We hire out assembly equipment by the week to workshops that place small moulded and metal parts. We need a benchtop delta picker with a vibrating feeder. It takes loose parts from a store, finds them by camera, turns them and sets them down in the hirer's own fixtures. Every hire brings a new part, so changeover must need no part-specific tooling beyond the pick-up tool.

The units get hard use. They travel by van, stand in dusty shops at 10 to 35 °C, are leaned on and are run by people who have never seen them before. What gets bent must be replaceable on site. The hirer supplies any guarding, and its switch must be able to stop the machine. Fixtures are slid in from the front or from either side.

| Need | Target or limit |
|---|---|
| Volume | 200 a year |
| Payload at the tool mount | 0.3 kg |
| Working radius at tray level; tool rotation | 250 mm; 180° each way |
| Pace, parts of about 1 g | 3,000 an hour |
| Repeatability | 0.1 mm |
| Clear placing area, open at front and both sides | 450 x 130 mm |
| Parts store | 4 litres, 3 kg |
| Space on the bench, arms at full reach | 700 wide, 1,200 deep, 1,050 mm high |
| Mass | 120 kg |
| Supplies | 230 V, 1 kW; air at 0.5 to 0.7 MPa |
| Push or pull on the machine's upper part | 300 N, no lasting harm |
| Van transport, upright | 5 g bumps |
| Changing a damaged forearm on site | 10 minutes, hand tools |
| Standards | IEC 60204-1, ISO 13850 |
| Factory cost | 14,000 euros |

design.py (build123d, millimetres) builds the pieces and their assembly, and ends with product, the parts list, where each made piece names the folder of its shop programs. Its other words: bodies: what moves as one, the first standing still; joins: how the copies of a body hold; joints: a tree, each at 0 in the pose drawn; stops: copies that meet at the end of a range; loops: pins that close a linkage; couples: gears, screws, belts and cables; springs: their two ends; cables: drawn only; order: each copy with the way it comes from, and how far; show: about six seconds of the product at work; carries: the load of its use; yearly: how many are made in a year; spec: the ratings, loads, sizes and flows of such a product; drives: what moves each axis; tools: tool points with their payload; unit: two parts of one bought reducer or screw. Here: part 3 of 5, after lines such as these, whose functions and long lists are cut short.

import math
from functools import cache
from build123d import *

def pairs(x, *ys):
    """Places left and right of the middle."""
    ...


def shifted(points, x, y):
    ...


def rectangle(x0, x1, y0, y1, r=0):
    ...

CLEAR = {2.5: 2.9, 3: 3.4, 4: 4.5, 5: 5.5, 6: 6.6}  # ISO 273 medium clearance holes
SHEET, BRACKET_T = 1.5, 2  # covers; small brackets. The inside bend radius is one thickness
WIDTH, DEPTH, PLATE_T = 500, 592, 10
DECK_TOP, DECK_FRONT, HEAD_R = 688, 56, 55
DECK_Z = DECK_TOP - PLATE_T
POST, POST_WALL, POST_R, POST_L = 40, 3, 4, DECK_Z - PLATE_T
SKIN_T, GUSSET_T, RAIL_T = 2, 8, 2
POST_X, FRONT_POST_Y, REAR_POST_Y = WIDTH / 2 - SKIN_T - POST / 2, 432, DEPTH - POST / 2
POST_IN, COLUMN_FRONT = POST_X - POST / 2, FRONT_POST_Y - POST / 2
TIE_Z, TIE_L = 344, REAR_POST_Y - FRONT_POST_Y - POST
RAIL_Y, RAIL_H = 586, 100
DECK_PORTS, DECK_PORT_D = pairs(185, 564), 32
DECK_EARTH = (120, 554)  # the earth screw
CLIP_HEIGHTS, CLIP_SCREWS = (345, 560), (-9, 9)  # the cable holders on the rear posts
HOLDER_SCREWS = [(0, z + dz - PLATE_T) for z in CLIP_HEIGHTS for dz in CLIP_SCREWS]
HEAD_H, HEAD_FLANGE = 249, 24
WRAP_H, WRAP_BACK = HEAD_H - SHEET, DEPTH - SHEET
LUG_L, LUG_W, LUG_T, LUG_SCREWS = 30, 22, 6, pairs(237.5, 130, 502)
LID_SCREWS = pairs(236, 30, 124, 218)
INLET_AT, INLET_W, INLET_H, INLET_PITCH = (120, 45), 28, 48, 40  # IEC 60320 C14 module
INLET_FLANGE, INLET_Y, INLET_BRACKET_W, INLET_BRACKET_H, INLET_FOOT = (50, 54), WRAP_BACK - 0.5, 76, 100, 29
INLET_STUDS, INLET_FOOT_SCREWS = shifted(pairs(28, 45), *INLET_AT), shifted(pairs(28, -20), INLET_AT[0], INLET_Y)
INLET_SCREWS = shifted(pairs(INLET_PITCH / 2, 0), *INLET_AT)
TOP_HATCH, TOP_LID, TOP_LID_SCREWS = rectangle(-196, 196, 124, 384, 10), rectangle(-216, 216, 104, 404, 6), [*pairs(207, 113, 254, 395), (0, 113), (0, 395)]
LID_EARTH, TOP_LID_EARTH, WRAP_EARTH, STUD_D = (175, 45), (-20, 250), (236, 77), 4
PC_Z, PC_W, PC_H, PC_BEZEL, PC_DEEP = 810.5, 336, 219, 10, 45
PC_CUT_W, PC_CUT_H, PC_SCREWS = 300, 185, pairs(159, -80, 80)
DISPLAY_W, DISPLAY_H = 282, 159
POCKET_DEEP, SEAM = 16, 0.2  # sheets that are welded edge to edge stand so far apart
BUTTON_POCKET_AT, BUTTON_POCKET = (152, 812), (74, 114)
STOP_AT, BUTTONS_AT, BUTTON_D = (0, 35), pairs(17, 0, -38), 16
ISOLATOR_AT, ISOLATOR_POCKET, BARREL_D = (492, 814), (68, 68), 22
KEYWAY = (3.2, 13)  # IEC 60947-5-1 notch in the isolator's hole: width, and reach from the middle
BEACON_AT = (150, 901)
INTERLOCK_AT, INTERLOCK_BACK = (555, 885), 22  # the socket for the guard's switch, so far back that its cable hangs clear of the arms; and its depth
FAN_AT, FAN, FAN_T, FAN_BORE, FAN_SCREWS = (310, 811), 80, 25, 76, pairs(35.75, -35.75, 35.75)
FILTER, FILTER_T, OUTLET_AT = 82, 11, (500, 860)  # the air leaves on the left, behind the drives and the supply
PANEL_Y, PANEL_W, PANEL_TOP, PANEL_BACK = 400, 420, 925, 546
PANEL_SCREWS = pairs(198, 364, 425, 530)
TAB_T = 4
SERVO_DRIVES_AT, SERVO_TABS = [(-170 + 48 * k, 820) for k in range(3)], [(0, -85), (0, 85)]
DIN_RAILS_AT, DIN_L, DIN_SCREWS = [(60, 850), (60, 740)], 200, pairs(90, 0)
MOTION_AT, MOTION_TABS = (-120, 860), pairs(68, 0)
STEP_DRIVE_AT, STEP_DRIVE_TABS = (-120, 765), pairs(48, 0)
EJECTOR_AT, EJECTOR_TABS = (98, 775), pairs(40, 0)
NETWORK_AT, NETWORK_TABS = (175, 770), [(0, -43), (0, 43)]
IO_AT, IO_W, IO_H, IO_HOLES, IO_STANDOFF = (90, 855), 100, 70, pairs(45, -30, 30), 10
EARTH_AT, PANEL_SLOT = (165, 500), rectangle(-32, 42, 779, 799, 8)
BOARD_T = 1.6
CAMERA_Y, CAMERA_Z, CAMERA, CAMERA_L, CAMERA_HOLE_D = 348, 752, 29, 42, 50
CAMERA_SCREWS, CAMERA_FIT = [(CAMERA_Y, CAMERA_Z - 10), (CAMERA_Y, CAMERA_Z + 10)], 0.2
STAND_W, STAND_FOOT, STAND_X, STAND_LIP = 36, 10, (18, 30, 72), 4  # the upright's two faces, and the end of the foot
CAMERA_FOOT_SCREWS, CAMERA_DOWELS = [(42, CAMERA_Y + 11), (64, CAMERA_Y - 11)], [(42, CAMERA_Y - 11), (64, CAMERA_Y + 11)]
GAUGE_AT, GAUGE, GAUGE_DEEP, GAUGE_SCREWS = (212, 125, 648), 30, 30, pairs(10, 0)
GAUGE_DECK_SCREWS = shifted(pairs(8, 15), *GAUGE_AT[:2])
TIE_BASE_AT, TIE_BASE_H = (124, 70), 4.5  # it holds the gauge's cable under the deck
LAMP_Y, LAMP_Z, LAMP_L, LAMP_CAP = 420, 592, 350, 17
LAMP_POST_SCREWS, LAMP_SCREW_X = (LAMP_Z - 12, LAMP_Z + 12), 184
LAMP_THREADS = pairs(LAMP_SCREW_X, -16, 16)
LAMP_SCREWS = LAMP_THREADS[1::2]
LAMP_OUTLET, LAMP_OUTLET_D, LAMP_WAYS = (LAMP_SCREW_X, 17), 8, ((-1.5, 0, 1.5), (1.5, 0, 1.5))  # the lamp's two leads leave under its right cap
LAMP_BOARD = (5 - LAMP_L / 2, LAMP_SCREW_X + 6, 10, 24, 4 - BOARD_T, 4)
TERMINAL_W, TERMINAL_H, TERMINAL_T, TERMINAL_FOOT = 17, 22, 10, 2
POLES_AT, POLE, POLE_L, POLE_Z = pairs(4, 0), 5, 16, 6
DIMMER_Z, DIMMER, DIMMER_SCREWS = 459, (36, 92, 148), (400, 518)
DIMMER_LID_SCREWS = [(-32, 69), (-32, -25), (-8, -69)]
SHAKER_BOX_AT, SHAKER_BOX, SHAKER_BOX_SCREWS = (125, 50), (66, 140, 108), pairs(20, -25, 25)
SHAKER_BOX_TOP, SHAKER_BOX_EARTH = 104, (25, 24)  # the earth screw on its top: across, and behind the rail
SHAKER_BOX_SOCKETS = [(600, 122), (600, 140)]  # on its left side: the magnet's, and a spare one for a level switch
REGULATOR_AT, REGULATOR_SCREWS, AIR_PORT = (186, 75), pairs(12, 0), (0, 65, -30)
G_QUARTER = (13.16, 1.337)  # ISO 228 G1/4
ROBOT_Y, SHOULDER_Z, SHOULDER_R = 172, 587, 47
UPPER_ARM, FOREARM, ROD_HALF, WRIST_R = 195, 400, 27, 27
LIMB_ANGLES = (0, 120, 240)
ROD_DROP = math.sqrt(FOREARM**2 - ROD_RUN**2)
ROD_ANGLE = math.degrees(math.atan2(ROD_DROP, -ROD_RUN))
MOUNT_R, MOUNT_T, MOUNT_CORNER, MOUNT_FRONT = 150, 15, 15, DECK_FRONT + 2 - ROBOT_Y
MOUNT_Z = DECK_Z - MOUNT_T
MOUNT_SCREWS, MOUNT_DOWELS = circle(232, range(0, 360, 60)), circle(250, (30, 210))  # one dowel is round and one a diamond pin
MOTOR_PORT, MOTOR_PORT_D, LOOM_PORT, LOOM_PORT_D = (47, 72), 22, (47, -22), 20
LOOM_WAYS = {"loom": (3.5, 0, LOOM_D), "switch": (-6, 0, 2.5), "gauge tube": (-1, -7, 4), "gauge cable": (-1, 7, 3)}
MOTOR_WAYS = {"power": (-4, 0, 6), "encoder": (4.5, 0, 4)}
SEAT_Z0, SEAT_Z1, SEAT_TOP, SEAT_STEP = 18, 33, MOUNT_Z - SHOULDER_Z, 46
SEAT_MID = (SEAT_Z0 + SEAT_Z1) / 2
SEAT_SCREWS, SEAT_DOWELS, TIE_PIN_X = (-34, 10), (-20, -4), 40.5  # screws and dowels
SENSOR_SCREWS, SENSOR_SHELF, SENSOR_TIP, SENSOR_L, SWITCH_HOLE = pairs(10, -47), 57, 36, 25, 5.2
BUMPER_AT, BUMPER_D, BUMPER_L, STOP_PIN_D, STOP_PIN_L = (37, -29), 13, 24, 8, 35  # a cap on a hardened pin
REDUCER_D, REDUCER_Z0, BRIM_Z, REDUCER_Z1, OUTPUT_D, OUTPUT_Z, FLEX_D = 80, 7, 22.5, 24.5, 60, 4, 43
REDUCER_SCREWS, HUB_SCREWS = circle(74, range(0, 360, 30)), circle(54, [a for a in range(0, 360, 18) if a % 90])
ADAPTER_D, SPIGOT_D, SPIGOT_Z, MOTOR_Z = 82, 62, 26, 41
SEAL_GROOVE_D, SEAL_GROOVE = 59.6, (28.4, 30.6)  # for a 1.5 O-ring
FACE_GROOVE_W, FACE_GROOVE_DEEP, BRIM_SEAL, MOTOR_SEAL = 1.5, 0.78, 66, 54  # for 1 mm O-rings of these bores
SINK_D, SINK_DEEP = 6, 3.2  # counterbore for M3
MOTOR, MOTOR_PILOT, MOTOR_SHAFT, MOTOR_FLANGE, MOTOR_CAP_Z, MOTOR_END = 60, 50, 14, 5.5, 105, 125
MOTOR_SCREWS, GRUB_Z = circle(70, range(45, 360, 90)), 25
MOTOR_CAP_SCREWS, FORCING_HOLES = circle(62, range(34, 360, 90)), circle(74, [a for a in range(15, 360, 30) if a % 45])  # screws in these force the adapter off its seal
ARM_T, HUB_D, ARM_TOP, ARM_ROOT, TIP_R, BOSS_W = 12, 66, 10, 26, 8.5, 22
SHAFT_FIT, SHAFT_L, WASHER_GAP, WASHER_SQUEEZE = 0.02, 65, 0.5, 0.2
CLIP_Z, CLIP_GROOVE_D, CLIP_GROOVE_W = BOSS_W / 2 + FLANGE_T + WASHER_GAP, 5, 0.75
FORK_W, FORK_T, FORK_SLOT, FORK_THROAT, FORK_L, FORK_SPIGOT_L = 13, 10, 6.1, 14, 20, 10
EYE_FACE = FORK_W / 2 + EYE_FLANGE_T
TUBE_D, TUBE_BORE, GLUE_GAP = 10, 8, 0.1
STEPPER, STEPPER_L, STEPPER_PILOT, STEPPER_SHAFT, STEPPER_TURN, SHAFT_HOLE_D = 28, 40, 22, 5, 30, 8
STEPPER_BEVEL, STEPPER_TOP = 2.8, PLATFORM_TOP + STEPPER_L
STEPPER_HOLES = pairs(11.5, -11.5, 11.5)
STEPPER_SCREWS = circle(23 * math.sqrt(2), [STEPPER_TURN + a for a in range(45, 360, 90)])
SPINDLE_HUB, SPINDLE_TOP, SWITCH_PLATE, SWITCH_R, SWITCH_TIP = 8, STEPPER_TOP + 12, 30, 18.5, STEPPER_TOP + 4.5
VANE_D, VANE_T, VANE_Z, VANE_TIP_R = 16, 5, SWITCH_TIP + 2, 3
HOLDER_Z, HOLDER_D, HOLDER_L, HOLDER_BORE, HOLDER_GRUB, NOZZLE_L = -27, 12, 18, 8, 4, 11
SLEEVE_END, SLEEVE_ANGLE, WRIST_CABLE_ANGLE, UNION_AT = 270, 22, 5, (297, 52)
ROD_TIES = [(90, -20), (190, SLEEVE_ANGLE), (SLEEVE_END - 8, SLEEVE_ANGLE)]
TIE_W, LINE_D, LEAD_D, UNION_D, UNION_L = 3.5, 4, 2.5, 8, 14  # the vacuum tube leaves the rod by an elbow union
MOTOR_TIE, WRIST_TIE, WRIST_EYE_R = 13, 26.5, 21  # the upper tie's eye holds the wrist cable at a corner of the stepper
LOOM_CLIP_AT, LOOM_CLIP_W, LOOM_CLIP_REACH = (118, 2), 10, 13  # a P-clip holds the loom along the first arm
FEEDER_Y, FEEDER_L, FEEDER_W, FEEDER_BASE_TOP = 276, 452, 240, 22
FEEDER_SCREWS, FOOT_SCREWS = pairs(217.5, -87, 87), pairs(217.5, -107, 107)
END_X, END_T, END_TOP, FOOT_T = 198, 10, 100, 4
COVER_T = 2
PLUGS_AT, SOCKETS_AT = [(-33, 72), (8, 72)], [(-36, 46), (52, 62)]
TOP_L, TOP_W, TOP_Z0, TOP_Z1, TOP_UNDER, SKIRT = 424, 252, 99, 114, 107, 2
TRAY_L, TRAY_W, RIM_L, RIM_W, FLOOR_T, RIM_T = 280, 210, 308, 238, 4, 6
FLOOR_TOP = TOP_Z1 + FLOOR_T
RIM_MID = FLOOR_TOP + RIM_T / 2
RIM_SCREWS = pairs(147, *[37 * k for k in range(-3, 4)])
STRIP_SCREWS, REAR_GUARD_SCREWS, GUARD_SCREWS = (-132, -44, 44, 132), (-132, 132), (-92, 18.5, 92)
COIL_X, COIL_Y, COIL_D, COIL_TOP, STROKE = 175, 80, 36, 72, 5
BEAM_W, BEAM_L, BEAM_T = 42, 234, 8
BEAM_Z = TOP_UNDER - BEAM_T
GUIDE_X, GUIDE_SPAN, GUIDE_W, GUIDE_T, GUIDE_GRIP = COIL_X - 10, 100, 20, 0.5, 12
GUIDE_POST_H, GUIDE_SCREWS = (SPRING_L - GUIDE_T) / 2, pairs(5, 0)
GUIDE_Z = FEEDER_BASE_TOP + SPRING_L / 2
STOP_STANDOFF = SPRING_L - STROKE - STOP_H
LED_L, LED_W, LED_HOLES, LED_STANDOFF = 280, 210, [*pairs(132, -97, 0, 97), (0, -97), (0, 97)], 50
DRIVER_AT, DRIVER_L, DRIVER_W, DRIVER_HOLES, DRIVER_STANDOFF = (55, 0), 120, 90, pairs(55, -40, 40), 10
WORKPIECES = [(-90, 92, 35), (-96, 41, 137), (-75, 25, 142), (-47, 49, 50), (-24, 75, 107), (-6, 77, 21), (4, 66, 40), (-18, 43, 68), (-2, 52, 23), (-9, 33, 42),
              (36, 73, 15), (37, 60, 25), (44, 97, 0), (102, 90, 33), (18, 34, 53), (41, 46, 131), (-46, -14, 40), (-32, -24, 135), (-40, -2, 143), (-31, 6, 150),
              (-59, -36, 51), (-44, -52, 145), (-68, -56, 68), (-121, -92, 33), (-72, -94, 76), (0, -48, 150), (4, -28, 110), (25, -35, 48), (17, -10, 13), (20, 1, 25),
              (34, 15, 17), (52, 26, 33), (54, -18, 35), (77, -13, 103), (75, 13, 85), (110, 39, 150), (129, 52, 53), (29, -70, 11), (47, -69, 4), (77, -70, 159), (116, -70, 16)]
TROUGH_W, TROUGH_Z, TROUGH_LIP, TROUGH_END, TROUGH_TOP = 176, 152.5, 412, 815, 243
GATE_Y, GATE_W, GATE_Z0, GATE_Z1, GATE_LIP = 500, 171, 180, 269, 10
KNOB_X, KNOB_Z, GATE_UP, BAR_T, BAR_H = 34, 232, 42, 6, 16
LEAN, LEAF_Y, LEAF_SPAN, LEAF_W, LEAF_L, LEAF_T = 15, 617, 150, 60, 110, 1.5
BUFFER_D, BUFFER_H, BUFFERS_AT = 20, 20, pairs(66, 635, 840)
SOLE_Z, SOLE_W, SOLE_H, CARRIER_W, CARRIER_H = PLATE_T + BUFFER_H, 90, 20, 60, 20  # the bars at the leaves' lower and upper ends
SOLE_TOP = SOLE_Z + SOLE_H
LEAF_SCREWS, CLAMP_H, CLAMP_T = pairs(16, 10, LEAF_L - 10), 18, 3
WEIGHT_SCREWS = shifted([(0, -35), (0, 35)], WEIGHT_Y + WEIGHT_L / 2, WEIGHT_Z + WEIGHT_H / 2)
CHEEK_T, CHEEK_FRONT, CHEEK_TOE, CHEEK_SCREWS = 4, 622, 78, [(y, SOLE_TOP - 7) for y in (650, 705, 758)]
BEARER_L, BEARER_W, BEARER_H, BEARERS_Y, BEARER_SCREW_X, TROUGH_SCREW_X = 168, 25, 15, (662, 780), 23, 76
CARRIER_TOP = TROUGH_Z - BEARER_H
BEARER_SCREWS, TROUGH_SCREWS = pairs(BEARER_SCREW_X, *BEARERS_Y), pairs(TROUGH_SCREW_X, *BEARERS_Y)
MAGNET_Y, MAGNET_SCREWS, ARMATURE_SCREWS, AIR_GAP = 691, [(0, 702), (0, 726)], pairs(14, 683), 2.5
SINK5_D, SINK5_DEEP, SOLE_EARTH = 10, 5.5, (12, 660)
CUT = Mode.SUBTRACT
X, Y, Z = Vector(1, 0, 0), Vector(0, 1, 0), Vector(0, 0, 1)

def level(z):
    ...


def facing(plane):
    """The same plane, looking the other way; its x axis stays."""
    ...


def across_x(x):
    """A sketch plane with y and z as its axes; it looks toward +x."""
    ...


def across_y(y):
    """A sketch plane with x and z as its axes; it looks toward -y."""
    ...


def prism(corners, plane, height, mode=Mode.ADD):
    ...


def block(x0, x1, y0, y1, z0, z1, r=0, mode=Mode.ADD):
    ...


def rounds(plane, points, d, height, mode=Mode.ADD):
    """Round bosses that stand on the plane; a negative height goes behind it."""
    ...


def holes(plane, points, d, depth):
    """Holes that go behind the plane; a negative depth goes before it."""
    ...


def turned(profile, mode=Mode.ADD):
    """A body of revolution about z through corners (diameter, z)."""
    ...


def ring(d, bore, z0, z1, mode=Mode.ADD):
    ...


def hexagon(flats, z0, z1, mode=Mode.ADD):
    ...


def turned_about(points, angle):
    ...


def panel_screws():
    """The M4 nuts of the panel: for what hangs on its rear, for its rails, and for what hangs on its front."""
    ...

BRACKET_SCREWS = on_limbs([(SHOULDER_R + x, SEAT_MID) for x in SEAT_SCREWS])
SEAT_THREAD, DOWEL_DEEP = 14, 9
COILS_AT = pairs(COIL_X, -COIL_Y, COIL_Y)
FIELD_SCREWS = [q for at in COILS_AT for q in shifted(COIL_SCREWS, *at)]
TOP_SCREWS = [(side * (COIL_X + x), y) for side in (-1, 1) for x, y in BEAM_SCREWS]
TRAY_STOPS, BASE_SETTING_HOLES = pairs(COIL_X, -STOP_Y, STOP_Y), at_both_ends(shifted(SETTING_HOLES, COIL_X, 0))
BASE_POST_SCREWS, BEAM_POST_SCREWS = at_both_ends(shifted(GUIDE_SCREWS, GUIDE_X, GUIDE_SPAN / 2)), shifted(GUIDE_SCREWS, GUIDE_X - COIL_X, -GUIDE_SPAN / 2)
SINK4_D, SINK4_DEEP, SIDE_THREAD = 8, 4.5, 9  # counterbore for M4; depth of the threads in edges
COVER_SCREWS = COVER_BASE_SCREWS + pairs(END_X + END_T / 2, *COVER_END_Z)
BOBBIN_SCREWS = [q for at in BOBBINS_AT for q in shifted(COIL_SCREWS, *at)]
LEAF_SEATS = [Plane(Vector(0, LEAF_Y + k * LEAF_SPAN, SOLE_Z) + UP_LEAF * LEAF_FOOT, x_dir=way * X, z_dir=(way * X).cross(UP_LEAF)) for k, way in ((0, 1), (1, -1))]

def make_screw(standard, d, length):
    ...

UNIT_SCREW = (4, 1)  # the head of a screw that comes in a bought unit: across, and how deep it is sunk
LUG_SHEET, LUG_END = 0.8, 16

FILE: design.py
@cache
def make_pc_glass():
    with BuildPart() as p:
        block(5 - PC_W / 2, PC_W / 2 - 5, 5 - PC_H / 2, PC_H / 2 - 5, PC_BEZEL - 1.5, PC_BEZEL, 1)
        block(-DISPLAY_W / 2 - 1, DISPLAY_W / 2 + 1, -DISPLAY_H / 2 - 1, DISPLAY_H / 2 + 1, 0, PC_BEZEL, mode=CUT)
    return p.part


@cache
def make_pc_display():
    with BuildPart() as p:
        block(-DISPLAY_W / 2, DISPLAY_W / 2, -DISPLAY_H / 2, DISPLAY_H / 2, PC_BEZEL - 1.5, PC_BEZEL)
    return p.part


def barrel(d, back):
    """The threaded barrel of a panel control, and its contacts behind."""
    return [(0, -back), (d - 2, -back), (d - 2, -12), (d, -12), (d, 0)]


@cache
def make_button_body():
    with BuildPart() as p:
        turned([*barrel(BUTTON_D, 28), (18, 0), (18, 6), (17, 7), (0, 7)])
    return p.part


@cache
def make_dome(d, z0, z1, r):
    """The cap of a button, or a lens."""
    with BuildPart() as p:
        ring(d, 0, z0, z1)
        fillet(p.edges().sort_by(Axis.Z)[-1], r)
    return p.part


@cache
def make_stop_body():
    with BuildPart() as p:
        turned([*barrel(BUTTON_D, 32), (18, 0), (18, 7), (15, 8), (15, 12), (0, 12)])
    return p.part


@cache
def make_beacon_body():
    with BuildPart() as p:
        turned([*barrel(BARREL_D, 30), (29, 0), (29, 22), (0, 22)])
    return p.part


@cache
def make_interlock_socket():
    with BuildPart() as p:
        turned([*barrel(BUTTON_D, INTERLOCK_BACK), (20, 0), (20, 4), (12, 4), (12, -6), (8, -6), (8, 2), (0, 2)])
    return p.part


@cache
def make_isolator_plate():
    with BuildPart() as p:
        turned([(8.1, -10), (BARREL_D, -10), (BARREL_D, 0), (50, 0), (50, 2), (8.1, 2)])
        block(-1.5, 1.5, BARREL_D / 2 - 1, KEYWAY[1] - 0.2, -SHEET + 0.1, 0)
    return p.part


@cache
def make_isolator_knob():
    with BuildPart() as p:
        turned([(0, -25), (8, -25), (8, 2), (46, 2), (46, 6), (42, 8), (0, 8)])
        block(-20, 20, -4, 4, 8, 13, 3)
    return p.part


@cache
def make_isolator_switch():
    with BuildPart() as p:
        ring(42, 0, -55, -SHEET)
        holes(level(-SHEET), [(0, 0)], BARREL_D, 10)
        holes(level(-SHEET), [(0, 0)], 8.04, 24)
    return p.part


@cache
def make_fan():
    h = FAN / 2
    with BuildPart() as p:
        block(-h, h, -h, h, 0, FAN_T, 4)
        ring(FAN_BORE, 32, 0, FAN_T, CUT)
        for a in range(0, 360, 90):
            prism(turned_about(rectangle(14, h - 1, -1.5, 1.5), a), level(0), 3)
        for a in range(0, 360, 72):
            prism(turned_about([(14, -4), (35, -6), (33, 14), (14, 5)], a), level(10), 2)
        holes(level(FAN_T), FAN_SCREWS, 4.5, FAN_T)
    return p.part


@cache
def make_fan_filter():
    h = FILTER / 2
    with BuildPart() as p:
        block(-h, h, -h, h, 0, FILTER_T, 3)
        ring(FAN_BORE, 0, 0, FILTER_T - 2, CUT)
        for d in range(28, FAN_BORE + 1, 12):
            ring(d, d - 8, 0, FILTER_T, CUT)
        for a in range(0, 180, 45):
            prism(turned_about(rectangle(-h + 1, h - 1, -1, 1), a + 22.5), level(FILTER_T - 2), 2)
        holes(level(0), FAN_SCREWS, 4, -9.5)
    return p.part


@cache
def make_mains_inlet():
    a, b = (size / 2 for size in INLET_FLANGE)
    with BuildPart() as p:
        block(-a, a, -b, b, 0, 3, 5)
        block(0.5 - INLET_W / 2, INLET_W / 2 - 0.5, 0.5 - INLET_H / 2, INLET_H / 2 - 0.5, -40, 0, 2)
        block(-12, 12, -20, -4, -14, 3, 2, CUT)
        holes(level(3), pairs(INLET_PITCH / 2, 0), CLEAR[3], 3)
    return p.part


@cache
def make_box_unit(w, h, deep, tabs):
    """A unit that stands on two screwed tabs, with its sockets in front."""
    with BuildPart() as p:
        for x, y in tabs:
            block(x - 7, x + 7, y - 8, y + 8, 0, TAB_T, 1)
        block(-w / 2, w / 2, -h / 2, h / 2, TAB_T - 0.5, deep, 2)
        block(-w / 2 + 5, w / 2 - 5, -h / 2 + 5, h / 2 - 5, deep, deep + 5)
        holes(level(TAB_T), tabs, CLEAR[4], TAB_T)
    return p.part


@cache
def make_din_rail():
    with BuildPart() as p:
        prism([(-17.5, 7.5), (-17.5, 6.5), (-13.5, 6.5), (-13.5, 0), (13.5, 0), (13.5, 6.5), (17.5, 6.5), (17.5, 7.5), (12.5, 7.5), (12.5, 1), (-12.5, 1), (-12.5, 7.5)], across_x(-DIN_L / 2), DIN_L)
        holes(level(1), DIN_SCREWS, CLEAR[4], 1)
    return p.part


@cache
def make_rail_unit(w, h, deep):
    """A unit that clips on a 35 x 7.5 rail to EN 60715."""
    with BuildPart() as p:
        block(-w / 2, w / 2, -h / 2, h / 2, 5, deep - 12)
        block(-w / 2, w / 2, -22.5, 22.5, deep - 12, deep)
        block(-w, w, -17.5, 17.5, 6.5, 7.5, mode=CUT)
        block(-w, w, -15.5, 15.5, 5, 7.5, mode=CUT)
    return p.part


@cache
def make_camera():
    h = CAMERA / 2
    with BuildPart() as p:
        block(-h, h, -h, h, -CAMERA_L / 2, CAMERA_L / 2, 2)
        holes(level(-CAMERA_L / 2), [(0, 0)], 25.4, -5)  # C mount
        holes(across_x(h), shifted(CAMERA_SCREWS, -CAMERA_Y, -CAMERA_Z), 3, 5)
    return p.part


@cache
def make_lens():
    with BuildPart() as p:
        turned([(16, 4), (25.4, 4), (25.4, 0), (29, 0), (29, -8), (32, -9), (32, -20), (30, -20), (30, -26), (33, -27), (33, -38), (27, -38), (23, -35), (24, -35), (24, -31), (16, -31)])
    return p.part


@cache
def make_lens_glass():
    with BuildPart() as p:
        ring(24, 0, -35, -31)
    return p.part


@cache
def make_vacuum_gauge():
    h = GAUGE / 2
    with BuildPart() as p:
        block(-h, h, -h, h, GAUGE_DEEP - 5, GAUGE_DEEP, 2)  # bezel
        block(0.5 - h, h - 0.5, 0.5 - h, h - 0.5, 0, GAUGE_DEEP - 5, 1.5)
        for y in range(-10, 11, 5):
            block(-h, h, y - 1, y + 1, 4, GAUGE_DEEP - 9)  # ribs for a panel clip
        block(-11.5, 11.5, -5, 10, GAUGE_DEEP - 0.8, GAUGE_DEEP, mode=CUT)
        rounds(level(GAUGE_DEEP), [(-8, -10), (0, -10), (8, -10)], 5, 0.8)
        ring(9, 0, -10, 0)  # elbow port
        holes(across_x(0), [(0, -6)], 2.5, 5)
        holes(level(0), GAUGE_SCREWS, 3, -6)
    return p.part


@cache
def make_gauge_window():
    with BuildPart() as p:
        block(-11.5, 11.5, -5, 10, GAUGE_DEEP - 0.8, GAUGE_DEEP)
    return p.part


@cache
def make_lamp_housing():
    a = LAMP_L / 2
    with BuildPart() as p:
        prism([(0, 4), (27, 4), (27, -19), (32, -19), (32, 21), (0, 21)], across_x(-a), LAMP_L)
        for side in (-1, 1):
            prism([(0, -22, 2), (32, -22), (32, 21), (0, 21, 2)], across_x(side * a), side * LAMP_CAP)
        holes(across_y(0), LAMP_THREADS, 4, 8)
        block(*LAMP_BOARD, mode=CUT)
        holes(level(4), [LAMP_OUTLET], LAMP_OUTLET_D, 26)
    return p.part


@cache
def make_lamp_diffuser():
    with BuildPart() as p:
        prism([(1, 4), (1, -19, 10), (27, -19), (27, 4)], across_x(-LAMP_L / 2), LAMP_L)
        block(*LAMP_BOARD, mode=CUT)
    return p.part


@cache
def make_lamp_board():
    with BuildPart() as p:
        block(*LAMP_BOARD)
    return p.part


@cache
def make_terminal_pole():
    """A brass clamp that takes a wire at each end, with the head of its screw."""
    with BuildPart() as p:
        block(-POLE / 2, POLE / 2, -POLE_L / 2, POLE_L / 2, POLE_Z - POLE / 2, POLE_Z + POLE / 2)
        ring(4, 0, POLE_Z, TERMINAL_T - 0.2)
        block(-0.3, 0.3, -2, 2, TERMINAL_T - 1, TERMINAL_T, mode=CUT)
    return p.part


@cache
def make_lamp_terminal():
    """The insulating body shuts each pole in a chamber of its own; the fixing screws pass only through its feet."""
    a, b, foot = TERMINAL_W / 2, TERMINAL_H / 2, LAMP_SCREWS[1][1] + 5
    with BuildPart() as p:
        block(-a, a, -foot, foot, 0, TERMINAL_FOOT, 7)
        block(-a, a, -b, b, 0, TERMINAL_T, 1)
        block(-0.5, 0.5, -b, b, TERMINAL_T - 1, TERMINAL_T, mode=CUT)
        for x, _ in POLES_AT:
            block(x - POLE / 2, x + POLE / 2, -POLE_L / 2, POLE_L / 2, POLE_Z - POLE / 2, POLE_Z + POLE / 2, mode=CUT)
        holes(across_y(-b), shifted(POLES_AT, 0, POLE_Z), 3, TERMINAL_H)
        holes(level(TERMINAL_T), POLES_AT, 4.2, TERMINAL_T - POLE_Z)
        holes(level(TERMINAL_FOOT), shifted(LAMP_SCREWS, -LAMP_SCREW_X, 0), CLEAR[4], TERMINAL_FOOT)
    return p.part


@cache
def make_dimmer():
    t, w, h = DIMMER
    with BuildPart() as p:
        prism(rectangle(-t, 0, -h / 2, h / 2, 4), across_y(w - 8), w)
        holes(across_x(0), [(0, z - DIMMER_Z) for z in DIMMER_SCREWS], CLEAR[3], t)
        holes(across_y(-8), DIMMER_LID_SCREWS, *UNIT_SCREW)
    return p.part


@cache
def make_shaker_box():
    w, h, deep = SHAKER_BOX
    with BuildPart() as p:
        block(-w / 2, w / 2, SHAKER_BOX_TOP - h, SHAKER_BOX_TOP, -deep, 0, 3)
        holes(level(0), SHAKER_BOX_SCREWS, 4, 8)
        holes(facing(across_y(SHAKER_BOX_TOP)), [SHAKER_BOX_EARTH], 4, 8)
    return p.part


@cache
def make_controller_socket():
    with BuildPart() as p:
        hexagon(13, 0, 3)
        turned([(0, 3), (10, 3), (10, 6), (13, 6), (13, 12), (10, 14), (0, 14)])
    return p.part


# The regulator's pieces are drawn about its upright axis, with z = 0 at its ports; the air comes in from +y.
@cache
def make_air_regulator():
    _, high, wall = AIR_PORT
    with BuildPart() as p:
        block(-20, 20, -20, 20, -18, 18, 4)
        turned([(0, 18), (30, 18), (30, 40), (28, 40), (28, 66), (24, 70), (0, 70)])  # setting knob
        block(-19, 19, wall, wall + 6, -high - 10, -10)  # bracket
        block(-19, 19, wall, -20, -18, -10)
        rounds(across_x(20), [(0, 0)], 27, 12)  # pressure gauge
        rounds(across_y(-20), [(0, 0)], 14, 10)  # push-in outlet
        holes(across_y(-30), [(0, 0)], 8, 14)
        holes(across_y(20), [(0, 0)], G_QUARTER[0], -10)
        holes(across_y(wall), shifted(REGULATOR_SCREWS, 0, -high), 4, 6)
    return p.part


@cache
def make_regulator_bowl():
    with BuildPart() as p:
        turned([(34, -18), (34, -66), (22, -76), (10, -76), (10, -88), (0, -88), (0, -73), (20, -73), (30, -65), (30, -18)])  # with its drain cock
    return p.part


@cache
def make_air_valve():
    with BuildPart() as p:
        hexagon(17, 0, 6)
        turned([(0, -9), (G_QUARTER[0], -9), (G_QUARTER[0], 6), (17, 6), (17, 36), (15, 36), (15, 48), (0, 48)])
        block(-6, 6, -21, -7, 9, 33, 2)  # handle
        ring(8, 0, -9, 48, CUT)
    return p.part


# ================================================================ where the copies stand
def on(plane, points, lift=0):
    """Places on a plane, or so far before it; z looks the way the plane does."""
    return [plane.location * Pos(x, y, lift) for x, y in points]


def under(plane, points, drop=0):
    """Places on a plane, or so far behind it; z looks backward."""
    return [plane.location * Pos(x, y, -drop) * FLIP for x, y in points]


def each(frames, places):
    return [frame * at for frame in frames for at in places]


def on_cheeks(points):
    return under(across_x(-SOLE_W / 2), points, CHEEK_T) + on(across_x(SOLE_W / 2), points, CHEEK_T)


def round_rod(x, angle):
    """A place on the axis of the loom's rod; z runs down the rod, and what is tied on lies toward -y."""
    return RODS[0] * across_x(x).location * Rot(0, 0, angle)


HERE, FLIP, HALF_TURN = Location(), Rot(180, 0, 0), Rot(0, 0, 180)
ROBOT = Pos(0, ROBOT_Y, 0)
DRIVES = [ROBOT * Rot(0, 0, a) * Pos(SHOULDER_R, 0, SHOULDER_Z) * Rot(-90, 0, 0) for a in LIMB_ANGLES]
# At an elbow or wrist, x runs down the rods, y along the fork pins and z along the cross shaft.
ELBOWS = each(DRIVES, [Pos(UPPER_ARM, 0, 0) * Rot(0, 0, ROD_ANGLE)])
WRISTS = each(ELBOWS, [Pos(FOREARM, 0, 0)])
CROSSES = ELBOWS + WRISTS
ROD_SIDES = [Pos(0, 0, -ROD_HALF), Pos(0, 0, ROD_HALF)]
RODS = each(ELBOWS, ROD_SIDES)
FORKS = each(RODS, [HERE, Pos(FOREARM, 0, 0) * HALF_TURN])
PLATFORM = ROBOT * Pos(0, 0, SHOULDER_Z - ROD_DROP)
STEPPER_CAP = PLATFORM * Rot(0, 0, STEPPER_TURN)
PINS = each(CROSSES, ROD_SIDES)
FEEDER = Pos(0, FEEDER_Y, 0)
FEEDER_ENDS = [FEEDER, FEEDER * HALF_TURN]
BEAMS = each(FEEDER_ENDS, [Pos(COIL_X, 0, BEAM_Z)])
COILS = each([FEEDER], on(level(FEEDER_BASE_TOP), COILS_AT))
# The ends of the guide leaves, first the two that stand on the base; z looks from the leaf into the post.
GUIDE_ENDS = each(FEEDER_ENDS, under(level(GUIDE_Z), [(GUIDE_X, GUIDE_SPAN / 2)])) + each(FEEDER_ENDS, on(level(GUIDE_Z), [(GUIDE_X, -GUIDE_SPAN / 2)]))
SOCKETS = each([FEEDER], on(across_x(END_X + END_T), PLUGS_AT + SOCKETS_AT))
GUARDS = [FEEDER * Pos(0, RIM_W / 2, 0), FEEDER * Pos(-RIM_L / 2, 0, 0) * Rot(0, 0, 90)]
RIGHT, LEFT, BACK = across_x(WIDTH / 2), across_x(-WIDTH / 2), across_y(DEPTH)
BUTTON_FLOOR, ISOLATOR = (Plane(at) for at in on(RIGHT, [BUTTON_POCKET_AT, ISOLATOR_AT], -POCKET_DEEP))
FRONT_OF_PANEL, REAR_OF_PANEL = across_y(PANEL_Y), across_y(PANEL_Y + BRACKET_T)
PC, LID = on(across_y(DECK_FRONT), [(0, PC_Z)]), Plane(on(BACK, [(0, DECK_TOP + 0.5)])[0])
GAUGE_BACK = Plane(Pos(*GAUGE_AT) * across_y(0).location)
LOW_RAIL = Plane(on(across_y(RAIL_Y + RAIL_T), [(0, PLATE_T)])[0])
LAMP_BRACKETS = [Pos(0, 0, LAMP_Z), Pos(0, 0, LAMP_Z) * Rot(0, 180, 0)]
POST_TURNS = {-1: HALF_TURN, 1: HERE}
REAR_HOLES, RAIL_HOLES, FRONT_HOLES = panel_screws()
ROOF = level(DECK_TOP + HEAD_H)
REGULATOR = Pos(REGULATOR_AT[0], RAIL_Y + RAIL_T - AIR_PORT[2], PLATE_T + REGULATOR_AT[1] + AIR_PORT[1])
LAMP_FACE = across_y(LAMP_Y - BRACKET_T)
TERMINAL, = on(LAMP_FACE, [(LAMP_SCREW_X, LAMP_Z)])
INLET_FACE = Plane(on(across_y(INLET_Y), [(0, DECK_TOP)])[0])

# Earth studs on the panel, the cover, the two lids and the inlet's bracket, each with its sheet's thickness
EARTHS = [(Pos(*EARTH_AT, DECK_TOP), BRACKET_T), (on(across_y(WRAP_BACK), shifted([WRAP_EARTH], 0, DECK_TOP))[0], SHEET), (on(LID, [LID_EARTH])[0], SHEET), (under(ROOF, [TOP_LID_EARTH], -SHEET)[0], SHEET),
          *[(at * HALF_TURN, BRACKET_T) for at in on(INLET_FACE, INLET_STUDS)]]
# Earth screws on the deck, the vibrator and its controller
EARTH_SEATS = [Pos(*DECK_EARTH, DECK_TOP) * Rot(0, 0, 90), Pos(*SOLE_EARTH, SOLE_TOP) * Rot(0, 0, -90),
               Pos(SHAKER_BOX_AT[0] + SHAKER_BOX_EARTH[0], RAIL_Y + RAIL_T + SHAKER_BOX_EARTH[1], PLATE_T + SHAKER_BOX_AT[1] + SHAKER_BOX_TOP) * HALF_TURN]
LUG_SEATS = [at * Pos(0, 0, t) for at, t in EARTHS] + EARTH_SEATS
PORTS = [ROBOT * Rot(0, 0, a) * Pos(0, 0, MOUNT_Z) for a in LIMB_ANGLES]
# Units on the two rails: width, height, depth, and for each copy its x and its rail
RAIL_UNITS = {"Breaker": (36, 84, 72, [(-15, 0)]), "Drive terminals": (40, 48, 50, [(-19, 1)]), "Contactor": (45, 58, 62, [(29, 0), (29, 1)]), "Safety relay": (23, 99, 114, [(67, 0)]),
              "Power supply": (63, 125, 120, [(122, 0)]), "Terminal strip": (90, 48, 50, [(105, 1)])}

AT = {
    "Base": [HERE],
    "Front post": [Pos(s * POST_X, FRONT_POST_Y, PLATE_T) * POST_TURNS[s] for s in (-1, 1)],
    "Rear post": [Pos(s * POST_X, REAR_POST_Y, PLATE_T) * POST_TURNS[s] for s in (-1, 1)],
    "Tie": on(across_y(REAR_POST_Y - POST / 2), pairs(POST_X, TIE_Z)),
    "Side skin": [across_x(x).location * Pos(COLUMN_FRONT, PLATE_T) for x in (-WIDTH / 2, WIDTH / 2 - SKIN_T)],
    "Gusset": [Plane((s * (WIDTH - GUSSET_T) / 2, COLUMN_FRONT, z), x_dir=-Y, z_dir=way * X).location for z, way in ((PLATE_T, -1), (DECK_Z, 1)) for s in (-1, 1)],
    "Rear rail": on(LOW_RAIL, [(0, 0), (0, POST_L - RAIL_H)]),
    "Deck": [Pos(0, 0, DECK_Z)],
    "Head wrap": [Pos(0, 0, DECK_TOP)],
    "Head top": [Pos(0, 0, DECK_TOP + WRAP_H)],
    "Top lid": [ROOF.location],
    "Top nut": under(ROOF, TOP_LID_SCREWS, SHEET),
    "Button pocket": [BUTTON_FLOOR.location],
    "Isolator pocket": [ISOLATOR.location],
    "Cover lug": on(level(DECK_TOP), LUG_SCREWS),
    "Clinch nut": on(across_y(WRAP_BACK - SHEET), shifted(LID_SCREWS, 0, DECK_TOP + 0.5)),
    "Panel nut": on(FRONT_OF_PANEL, REAR_HOLES + RAIL_HOLES) + under(REAR_OF_PANEL, FRONT_HOLES),
    "Standoff nut": under(REAR_OF_PANEL, shifted(IO_HOLES, *IO_AT)),
    "Earth stud": [at for at, _ in EARTHS],
    "Toothed washer": LUG_SEATS,
    "Earth lug": each(LUG_SEATS, [Pos(0, 0, LUG_SHEET)]),
    "Earth nut": each(LUG_SEATS[:len(EARTHS)], [Pos(0, 0, 2 * LUG_SHEET)]),
    "Rear lid": [LID.location],
    "Inlet bracket": [Pos(0, 0, DECK_TOP)],
    "Mains inlet": [INLET_FACE.location * Pos(*INLET_AT) * Rot(0, 180, 0)],
    "Inlet nut": on(INLET_FACE, INLET_SCREWS, BRACKET_T),
    "PC": PC,
    "Stop": on(BUTTON_FLOOR, [STOP_AT]),
    "Button": on(BUTTON_FLOOR, BUTTONS_AT),
    "Button nut": under(BUTTON_FLOOR, [STOP_AT, *BUTTONS_AT], SHEET),
    "Beacon": on(RIGHT, [BEACON_AT]),
    "Beacon nut": under(RIGHT, [BEACON_AT], SHEET),
    "Interlock socket": on(RIGHT, [INTERLOCK_AT]),
    "Interlock nut": under(RIGHT, [INTERLOCK_AT], SHEET),
    "Fan": under(RIGHT, [FAN_AT], SHEET),
    "Fan filter": on(RIGHT, [FAN_AT]) + under(LEFT, [OUTLET_AT]),
    "Servo drive": under(REAR_OF_PANEL, SERVO_DRIVES_AT),
    "DIN rail": under(REAR_OF_PANEL, DIN_RAILS_AT),
    **{name: under(REAR_OF_PANEL, [(x, DIN_RAILS_AT[rail][1]) for x, rail in copies]) for name, (*_, copies) in RAIL_UNITS.items()},
    "Motion controller": on(FRONT_OF_PANEL, [MOTION_AT]),
    "Stepper drive": on(FRONT_OF_PANEL, [STEP_DRIVE_AT]),
    "Vacuum ejector": on(FRONT_OF_PANEL, [EJECTOR_AT]),
    "Network switch": on(FRONT_OF_PANEL, [NETWORK_AT]),
    "Output board": on(FRONT_OF_PANEL, [IO_AT], IO_STANDOFF),
    "Output standoff": on(FRONT_OF_PANEL, shifted(IO_HOLES, *IO_AT)),
    "Camera": [Pos(0, CAMERA_Y, CAMERA_Z)],
    "Camera dowel": on(level(DECK_TOP - 7), CAMERA_DOWELS[:1]),
    "Camera diamond pin": [Plane((*CAMERA_DOWELS[1], DECK_TOP + 9), x_dir=Vector(CAMERA_DOWELS[1]) - Vector(CAMERA_DOWELS[0]), z_dir=-Z).location],
    "Lens": [Pos(0, CAMERA_Y, CAMERA_Z - CAMERA_L / 2)],
    "Gauge bracket": [Pos(*GAUGE_AT)],
    "Lamp": [Pos(0, LAMP_Y, LAMP_Z)],
    "Lamp terminal": [TERMINAL],
    "Terminal pole": each([TERMINAL], on(level(0), POLES_AT)),
    "Lamp grommet": under(level(LAMP_Z - 17), shifted([LAMP_OUTLET], 0, LAMP_Y)),
    "Tie base": under(level(DECK_Z), [TIE_BASE_AT]),
    "Lamp dimmer": [Pos(POST_IN, FRONT_POST_Y, DIMMER_Z)],
    "Dimmer lid screw": on(across_y(FRONT_POST_Y - 8), shifted(DIMMER_LID_SCREWS, POST_IN, DIMMER_Z)),
    "Hopper controller": on(LOW_RAIL, [SHAKER_BOX_AT]),
    "Controller socket": under(across_x(SHAKER_BOX_AT[0] - SHAKER_BOX[0] / 2), SHAKER_BOX_SOCKETS),
    "Air inlet": each([REGULATOR], under(across_y(20), [(0, 0)])),
    "Robot plate": [ROBOT * Pos(0, 0, MOUNT_Z)],
    "Loom grommet": each(PORTS, [Pos(*LOOM_PORT)]),
    "Motor grommet": each(PORTS, [Pos(*MOTOR_PORT)]),
    "Deck grommet": on(level(DECK_Z), DECK_PORTS[:1]),
    "Lead grommet": on(level(DECK_Z), DECK_PORTS[1:]),
    "Cable holder": [Pos(x, y, z) * (HERE if x > 0 else Rot(0, 180, 0)) for x, y in DECK_PORTS for z in CLIP_HEIGHTS],
    "Plate dowel": each([ROBOT], on(level(DECK_Z - 12), MOUNT_DOWELS[:1])),
    "Plate diamond pin": [ROBOT * Plane((*MOUNT_DOWELS[1], DECK_Z - 12), x_dir=MOUNT_DOWELS[1], z_dir=Z).location],
    "Bracket dowel": each(DRIVES, on(across_y(DOWEL_DEEP - 1 - SEAT_TOP), [(x, SEAT_MID) for x in SEAT_DOWELS])),
    "Tie pin": each(DRIVES, on(across_y(DOWEL_DEEP - 1 - SEAT_STEP), [(TIE_PIN_X, SEAT_MID)])),
    "Stop pin": each(DRIVES, under(level(SEAT_Z1), [BUMPER_AT])),
    "Motor cap screw": each(DRIVES, on(level(MOTOR_END), MOTOR_CAP_SCREWS)),
    "Bumper": each(DRIVES, under(level(SEAT_Z0), [BUMPER_AT])),
    "Home switch": each(DRIVES, on(across_y(-SENSOR_TIP), [(0, 0)])) + each([STEPPER_CAP], under(level(SWITCH_TIP), [(-SWITCH_R, 0)])),
    "Switch nut": [*each(DRIVES, on(across_y(-SENSOR_SHELF), [(0, 0)]) + under(across_y(-SENSOR_SHELF), [(0, 0)], BRACKET_T)),
                   *each([STEPPER_CAP * Pos(-SWITCH_R, 0, STEPPER_TOP) * Rot(0, 0, 30)], [FLIP, Pos(0, 0, SHEET)])],
    "Switch plate": [STEPPER_CAP * Pos(0, 0, STEPPER_TOP)],
    "Home flag": [STEPPER_CAP * Pos(0, 0, VANE_Z)],
    "Adapter seal": each(DRIVES, [Pos(0, 0, sum(SEAL_GROOVE) / 2)]),
    "Brim seal": each(DRIVES, [Pos(0, 0, REDUCER_Z1 + FACE_GROOVE_DEEP / 2)]),
    "Motor seal": each(DRIVES, [Pos(0, 0, MOTOR_Z - FACE_GROOVE_DEEP / 2)]),
    "Hub seal": each(DRIVES, [Pos(0, 0, OUTPUT_Z + FACE_GROOVE_DEEP / 2)]),
    "Bearing": each(CROSSES, under(level(-BOSS_W / 2), [(0, 0)]) + on(level(BOSS_W / 2), [(0, 0)])),
    "Shaft washer": each(CROSSES, under(level(WASHER_GAP - CLIP_Z), [(0, 0)]) + on(level(CLIP_Z - WASHER_GAP), [(0, 0)])),
    "E-clip": each(CROSSES, under(level(-CLIP_Z - 0.02), [(0, 0)]) + on(level(CLIP_Z + 0.02), [(0, 0)])),
    "Fork pin": each(PINS, on(across_y(-EYE_FACE - WASHER_GAP), [(0, 0)])),
    "Pin washer": each(PINS, on(across_y(-EYE_FACE), [(0, 0)])),
    "Pin clip": each(PINS, under(across_y(EYE_FACE + 0.02), [(0, 0)])),
    "Fork bearing": each(FORKS, on(across_y(-FORK_W / 2), [(0, 0)]) + under(across_y(FORK_W / 2), [(0, 0)])),
    "Carbon tube": each(RODS, [across_x(FORK_L).location]),
    "Motor tie": [STEPPER_CAP * Pos(0, 0, MOTOR_TIE) * Rot(0, 0, -90)],
    "Wrist tie": [STEPPER_CAP * Pos(0, 0, WRIST_TIE) * Rot(0, 0, -90)],
    "Rod tie": [round_rod(*at) for at in ROD_TIES],
    "Tube elbow": [round_rod(*UNION_AT) * Plane((0, -(TUBE_D + UNION_D) / 2, 0), x_dir=Z, z_dir=X).location],
    "Elbow tie": [round_rod(*UNION_AT) * Pos(0, 0, -10)],
    "Loom clip": each(DRIVES[:1], under(level(-ARM_T / 2), [LOOM_CLIP_AT])),
    "Loom tie": [PORTS[0] * Pos(*LOOM_PORT) * Pos(*LOOM_WAYS["loom"][:2], z) * Rot(0, 0, -90) for z in (-TIE_W - 0.5, MOUNT_T + 2.5)],
    "Nozzle holder": [PLATFORM * Pos(0, 0, HOLDER_Z)],
    "Nozzle": [PLATFORM * Pos(0, 0, HOLDER_Z - HOLDER_L)],
    "Rotary fitting": [PLATFORM * Pos(0, 0, SPINDLE_TOP)],
    "Feeder cover": each(FEEDER_ENDS, [across_y(-FEEDER_W / 2).location]),
    "Guide leaf": each(FEEDER_ENDS, [Pos(GUIDE_X, 0, GUIDE_Z - GUIDE_T / 2)]),
    "Guide post": each(GUIDE_ENDS, [Pos(0, 0, GUIDE_T / 2)]),
    "Guide clamp": each(GUIDE_ENDS, [Pos(0, 0, -GUIDE_T / 2) * FLIP]),
    "Stop standoff": each([FEEDER], on(level(FEEDER_BASE_TOP), TRAY_STOPS)),
    "Tray stop": each([FEEDER], on(level(FEEDER_BASE_TOP), TRAY_STOPS, STOP_STANDOFF)),
    "Tray floor": [FEEDER * Pos(0, 0, TOP_Z1)],
    "Tray rim": [FEEDER * Pos(0, 0, FLOOR_TOP)],
    "Front strip": [FEEDER * across_y(-RIM_W / 2).location],
    "LED board": [FEEDER * Pos(0, 0, FEEDER_BASE_TOP + LED_STANDOFF)],
    "LED standoff": each([FEEDER], on(level(FEEDER_BASE_TOP), LED_HOLES)),
    "Driver board": [FEEDER * Pos(*DRIVER_AT, FEEDER_BASE_TOP + DRIVER_STANDOFF)],
    "Driver standoff": each([FEEDER], on(level(FEEDER_BASE_TOP), shifted(DRIVER_HOLES, *DRIVER_AT))),
    "Workpiece": [FEEDER * Pos(x, y, FLOOR_TOP) * Rot(0, 0, a) for x, y, a in WORKPIECES],
    "Bearer": on(level(CARRIER_TOP), [(0, y) for y in BEARERS_Y]),
    "Hopper buffer": on(level(PLATE_T), BUFFERS_AT),
    "Leaf spring": [seat.location for seat in LEAF_SEATS],
    "Leaf clamp": [at for seat in LEAF_SEATS for at in on(seat, [(0, y) for _, y in LEAF_SCREWS[::2]], LEAF_T)],
    "Gate bar": on(across_y(GATE_Y + BAR_T), [(0, KNOB_Z)]),
    "Gate": [Pos(0, GATE_Y, 0)],
    "Star knob": on(across_y(GATE_Y - SHEET), pairs(KNOB_X, KNOB_Z)),
}

# Screws: standard, thread, length, places. Those of robot, camera, feeder and hopper are set with medium thread locker.
CAP, BUTTON, GRUB = "ISO4762", "ISO7380", "ISO4026"
SCREWS = {
    "Cover screw": (BUTTON, 5, 16, under(level(DECK_Z), LUG_SCREWS)),
    "Lid screw": (BUTTON, 4, 6, under(LID, LID_SCREWS)),
    "Top lid screw": (BUTTON, 4, 6, on(ROOF, TOP_LID_SCREWS, SHEET)),
    "Inlet screw": (BUTTON, 3, 8, under(INLET_FACE, INLET_SCREWS, 3)),
    "Inlet foot screw": (BUTTON, 5, 10, on(level(DECK_TOP + BRACKET_T), INLET_FOOT_SCREWS)),
    "PC screw": (BUTTON, 4, 8, each(PC, under(level(0), PC_SCREWS, SHEET))),
    "Fan screw": (CAP, 4, 35, under(RIGHT, shifted(FAN_SCREWS, *FAN_AT), SHEET + FAN_T)),
    "Filter screw": (BUTTON, 4, 10, on(LEFT, shifted(FAN_SCREWS, *OUTLET_AT), SHEET)),
    "Panel screw": (BUTTON, 5, 10, on(level(DECK_TOP + BRACKET_T), PANEL_SCREWS)),
    "Earth screw": (BUTTON, 4, 8, each(EARTH_SEATS, [Pos(0, 0, 2 * LUG_SHEET)])),
    "Drive screw": (BUTTON, 4, 8, under(REAR_OF_PANEL, REAR_HOLES, TAB_T)),
    "Rail screw": (BUTTON, 4, 6, under(REAR_OF_PANEL, RAIL_HOLES, 1)),
    "Unit screw": (BUTTON, 4, 8, on(FRONT_OF_PANEL, FRONT_HOLES, TAB_T)),
    "Output board screw": (BUTTON, 3, 6, on(FRONT_OF_PANEL, shifted(IO_HOLES, *IO_AT), IO_STANDOFF + BOARD_T)),
    "Camera foot screw": (CAP, 5, 20, on(level(DECK_TOP + STAND_FOOT), CAMERA_FOOT_SCREWS)),
    "Camera screw": (CAP, 3, 20, on(across_x(STAND_X[1]), CAMERA_SCREWS)),
    "Gauge screw": (BUTTON, 3, 6, under(GAUGE_BACK, GAUGE_SCREWS, BRACKET_T)),
    "Gauge foot screw": (BUTTON, 4, 8, under(level(DECK_Z - BRACKET_T), GAUGE_DECK_SCREWS)),
    "Lamp foot screw": (BUTTON, 3, 6, each(LAMP_BRACKETS, under(across_x(POST_IN - BRACKET_T), [(FRONT_POST_Y, z - LAMP_Z) for z in LAMP_POST_SCREWS]))),
    "Lamp screw": (BUTTON, 4, 8, each(LAMP_BRACKETS[1:], on(LAMP_FACE, LAMP_SCREWS))),
    "Terminal screw": (BUTTON, 4, 10, each(LAMP_BRACKETS[:1], on(LAMP_FACE, LAMP_SCREWS, TERMINAL_FOOT))),
    "Dimmer screw": (CAP, 3, 40, under(across_x(POST_IN - DIMMER[0]), [(FRONT_POST_Y, z) for z in DIMMER_SCREWS])),
    "Cable holder screw": (BUTTON, 3, 8, each(AT["Rear post"], under(across_x(-POST / 2), HOLDER_SCREWS, 3))),
    "Controller screw": (BUTTON, 4, 8, on(LOW_RAIL, shifted(SHAKER_BOX_SCREWS, *SHAKER_BOX_AT), RAIL_T)),
    "Regulator screw": (BUTTON, 4, 8, on(LOW_RAIL, shifted(REGULATOR_SCREWS, *REGULATOR_AT), RAIL_T)),
    "Plate screw": (CAP, 6, 20, each([ROBOT], on(level(DECK_TOP), MOUNT_SCREWS))),
    "Bracket screw": (CAP, 6, 25, each([ROBOT], on(level(DECK_Z), BRACKET_SCREWS))),
    "Reducer screw": (CAP, 3, 20, each(DRIVES, on(level(MOTOR_Z - SINK_DEEP), REDUCER_SCREWS))),
    "Motor screw": (CAP, 5, 12, each(DRIVES, on(level(MOTOR_Z + MOTOR_FLANGE), MOTOR_SCREWS))),
    "Wave set screw": (GRUB, 4, 5, each(DRIVES, under(across_x(-MOTOR_SHAFT / 2 - 5), [(0, GRUB_Z)]))),
    "Hub screw": (CAP, 3, 12, each(DRIVES, under(level(SINK_DEEP - ARM_T / 2), HUB_SCREWS))),
    "Sensor screw": (BUTTON, 3, 8, each(DRIVES, under(level(SEAT_Z0 - BRACKET_T), SENSOR_SCREWS))),
    "Clip screw": (BUTTON, 3, 8, each(AT["Loom clip"], [Pos(0, 0, 2)])),
    "Stepper screw": (CAP, 2.5, 8, each([PLATFORM], under(level(-TIP_R), STEPPER_SCREWS))),
    "Pin set screw": (GRUB, 3, 4, each(CROSSES, under(level(-SHAFT_L / 2), [(0, 0)]) + on(level(SHAFT_L / 2), [(0, 0)]))),
    "Switch plate screw": (CAP, 2.5, 5, each(AT["Switch plate"], on(level(SHEET), STEPPER_HOLES))),
    "Flag screw": (BUTTON, 3, 6, each(AT["Home flag"], on(level(VANE_T), [(-SWITCH_R, 0)]))),  # its tip is what the switch reads, 1 mm off
    "Flag set screw": (GRUB, 3, 4, each(AT["Home flag"], on(across_x(SPINDLE_HUB / 2 + 4), [(0, VANE_T / 2)]))),
    "Holder set screw": (GRUB, 3, 4, each(AT["Nozzle holder"], on(across_x(STEPPER_SHAFT / 2 + 4), [(0, -HOLDER_GRUB)]))),
    "Feeder screw": (CAP, 6, 25, each([FEEDER], on(level(FEEDER_BASE_TOP + FOOT_T), FEEDER_SCREWS))),
    "Foot screw": (CAP, 4, 12, each([FEEDER], on(level(FEEDER_BASE_TOP + FOOT_T), FOOT_SCREWS))),
    "Feeder cover screw": (BUTTON, 4, 8, each(AT["Feeder cover"], on(level(COVER_T), COVER_SCREWS))),
    "Field screw": (CAP, 4, 12, each([FEEDER], under(level(PLATE_T + SINK4_DEEP), FIELD_SCREWS))),
    "Bobbin screw": (CAP, 4, 10, each(BEAMS, on(level(BEAM_T - SINK4_DEEP), BOBBIN_SCREWS))),
    "Guide screw": (CAP, 4, 12, each(AT["Guide clamp"], on(level(CLAMP_T), GUIDE_SCREWS))),
    "Post screw": (CAP, 4, 16, each([FEEDER], under(level(PLATE_T + SINK4_DEEP), BASE_POST_SCREWS))),
    "Hanger screw": (CAP, 4, 12, each(BEAMS, on(level(BEAM_T - SINK4_DEEP), BEAM_POST_SCREWS))),
    "Beam screw": (CAP, 3, 14, each([FEEDER], on(level(TOP_Z1), TOP_SCREWS))),
    "Rim screw": (CAP, 3, 16, each([FEEDER], on(level(FLOOR_TOP + RIM_T), RIM_SCREWS))),
    "Strip screw": (BUTTON, 3, 8, each(AT["Front strip"], on(level(COVER_T), [(x, RIM_MID) for x in STRIP_SCREWS]))),
    "Guard screw": (BUTTON, 3, 6, [at * q for at, xs in zip(GUARDS, (REAR_GUARD_SCREWS, GUARD_SCREWS)) for q in under(across_y(SHEET), [(x, RIM_MID) for x in xs])]),
    "LED board screw": (BUTTON, 3, 6, each(AT["LED board"], on(level(BOARD_T), LED_HOLES))),
    "Driver board screw": (BUTTON, 3, 6, each(AT["Driver board"], on(level(BOARD_T), DRIVER_HOLES))),
    "Mount screw": (CAP, 6, 10, on(level(SOLE_Z + CHEEK_T), BUFFERS_AT)),
    "Cheek screw": (CAP, 5, 16, on_cheeks(CHEEK_SCREWS)),
    "Weight screw": (CAP, 6, 16, on_cheeks(WEIGHT_SCREWS)),
    "Magnet screw": (CAP, 5, 25, under(level(SOLE_Z + SINK5_DEEP), MAGNET_SCREWS)),
    "Armature screw": (CAP, 4, 25, on(level(CARRIER_TOP - SINK4_DEEP), ARMATURE_SCREWS)),
    "Bearer screw": (CAP, 5, 20, on(level(TROUGH_Z - SINK5_DEEP), BEARER_SCREWS)),
    "Leaf screw": (CAP, 5, 14, [at for seat in LEAF_SEATS for at in on(seat, LEAF_SCREWS, LEAF_T + CLAMP_T)]),
    "Trough screw": (BUTTON, 5, 12, on(level(TROUGH_Z + SHEET), TROUGH_SCREWS)),
}


def screws(name):
    *size, places = SCREWS[name]
    return [at * make_screw(*size) for at in places]


# ================================================================ cables
def spot(frame, x=0, y=0, z=0):
    return (frame * Pos(x, y, z)).position


def way_of(frame, x=0, y=0, z=1):
    return spot(frame, x, y, z) - frame.position


def laid(d, corners, body="frame", bend=3.5):
    """Points and directions along straight runs between corners, with bends of so many diameters."""
    corners = [Vector(c) for c in corners]
    ways = [(b - a).normalized() for a, b in zip(corners, corners[1:])]
    through = [[body, corners[0], ways[0]]]
    for c, a, b in zip(corners[1:], ways, ways[1:]):
        reach = bend * d * max(math.tan(math.radians(a.get_angle(b)) / 2), 0.3)
        if (c - a * reach - through[-1][1]).dot(a) > 0.5:
            through.append([body, c - a * reach, a])
        through.append([body, c + b * reach, b])
    if (corners[-1] - through[-1][1]).dot(ways[-1]) > 0.5:
        through.append([body, corners[-1], ways[-1]])
    return through


def cable(d, *corners, finish="black rubber"):
    return {"d": d, "finish": finish, "through": laid(d, corners)}


def twin(row, *corners):
    """A red and a black wire side by side; they end on two pins of a plug whose row runs that way."""
    corners, beside, wires = [Vector(c) for c in corners], (X + Y + Z - row * (X + Y + Z).dot(row)) * 0.6, []
    for side, colour in ((1, "red plastic"), (-1, "black plastic")):
        gaps = [row * 1.25 + beside] * len(corners)
        for end, next_to in ((0, 1), (-1, -2)):
            gaps[end] = gaps[next_to] = beside if abs((corners[end] - corners[next_to]).normalized().dot(row)) > 0.5 else row * 1.25
        wires.append(cable(1.5, *[c + gap * side for c, gap in zip(corners, gaps)], finish=colour))
    return wires


SOCKET_Y = PANEL_Y + BRACKET_T + 140  # the fronts of the servo drives


def motor_cable(k, way, start, low):
    """From a motor up through the robot plate, along the deck's left side inside the cover's lugs, and into its drive from behind."""
    x, side, back, high = SERVO_DRIVES_AT[k][0], -PANEL_W / 2 - 7, SOCKET_Y + 24, low + 48
    across, _, d = MOTOR_WAYS[way]
    points = [spot(DRIVES[k], across, *p) for p in start]
    top = Vector(points[-1].X, points[-1].Y, low)
    return cable(d, *points, top, (side, top.Y, low), (side, 330, low), (side, 440, high), (side, back, high), (x, back, high), (x, SOCKET_Y, high))


def loom_way(name, k=0):
    """Where a way through the k-th loom grommet lies in plan."""
    return tuple(spot(AT["Loom grommet"][k], *LOOM_WAYS[name][:2]))[:2]


def to_controller(k, x, z):
    """The k-th lane from behind the panel, through its slot, to the front of the motion controller."""
    lane, front = 10 + 7 * k, 315 - 7 * k
    return [(lane, 520, 789), (lane, front, 789), (x, front, z), (x, PANEL_Y - 40, z)]
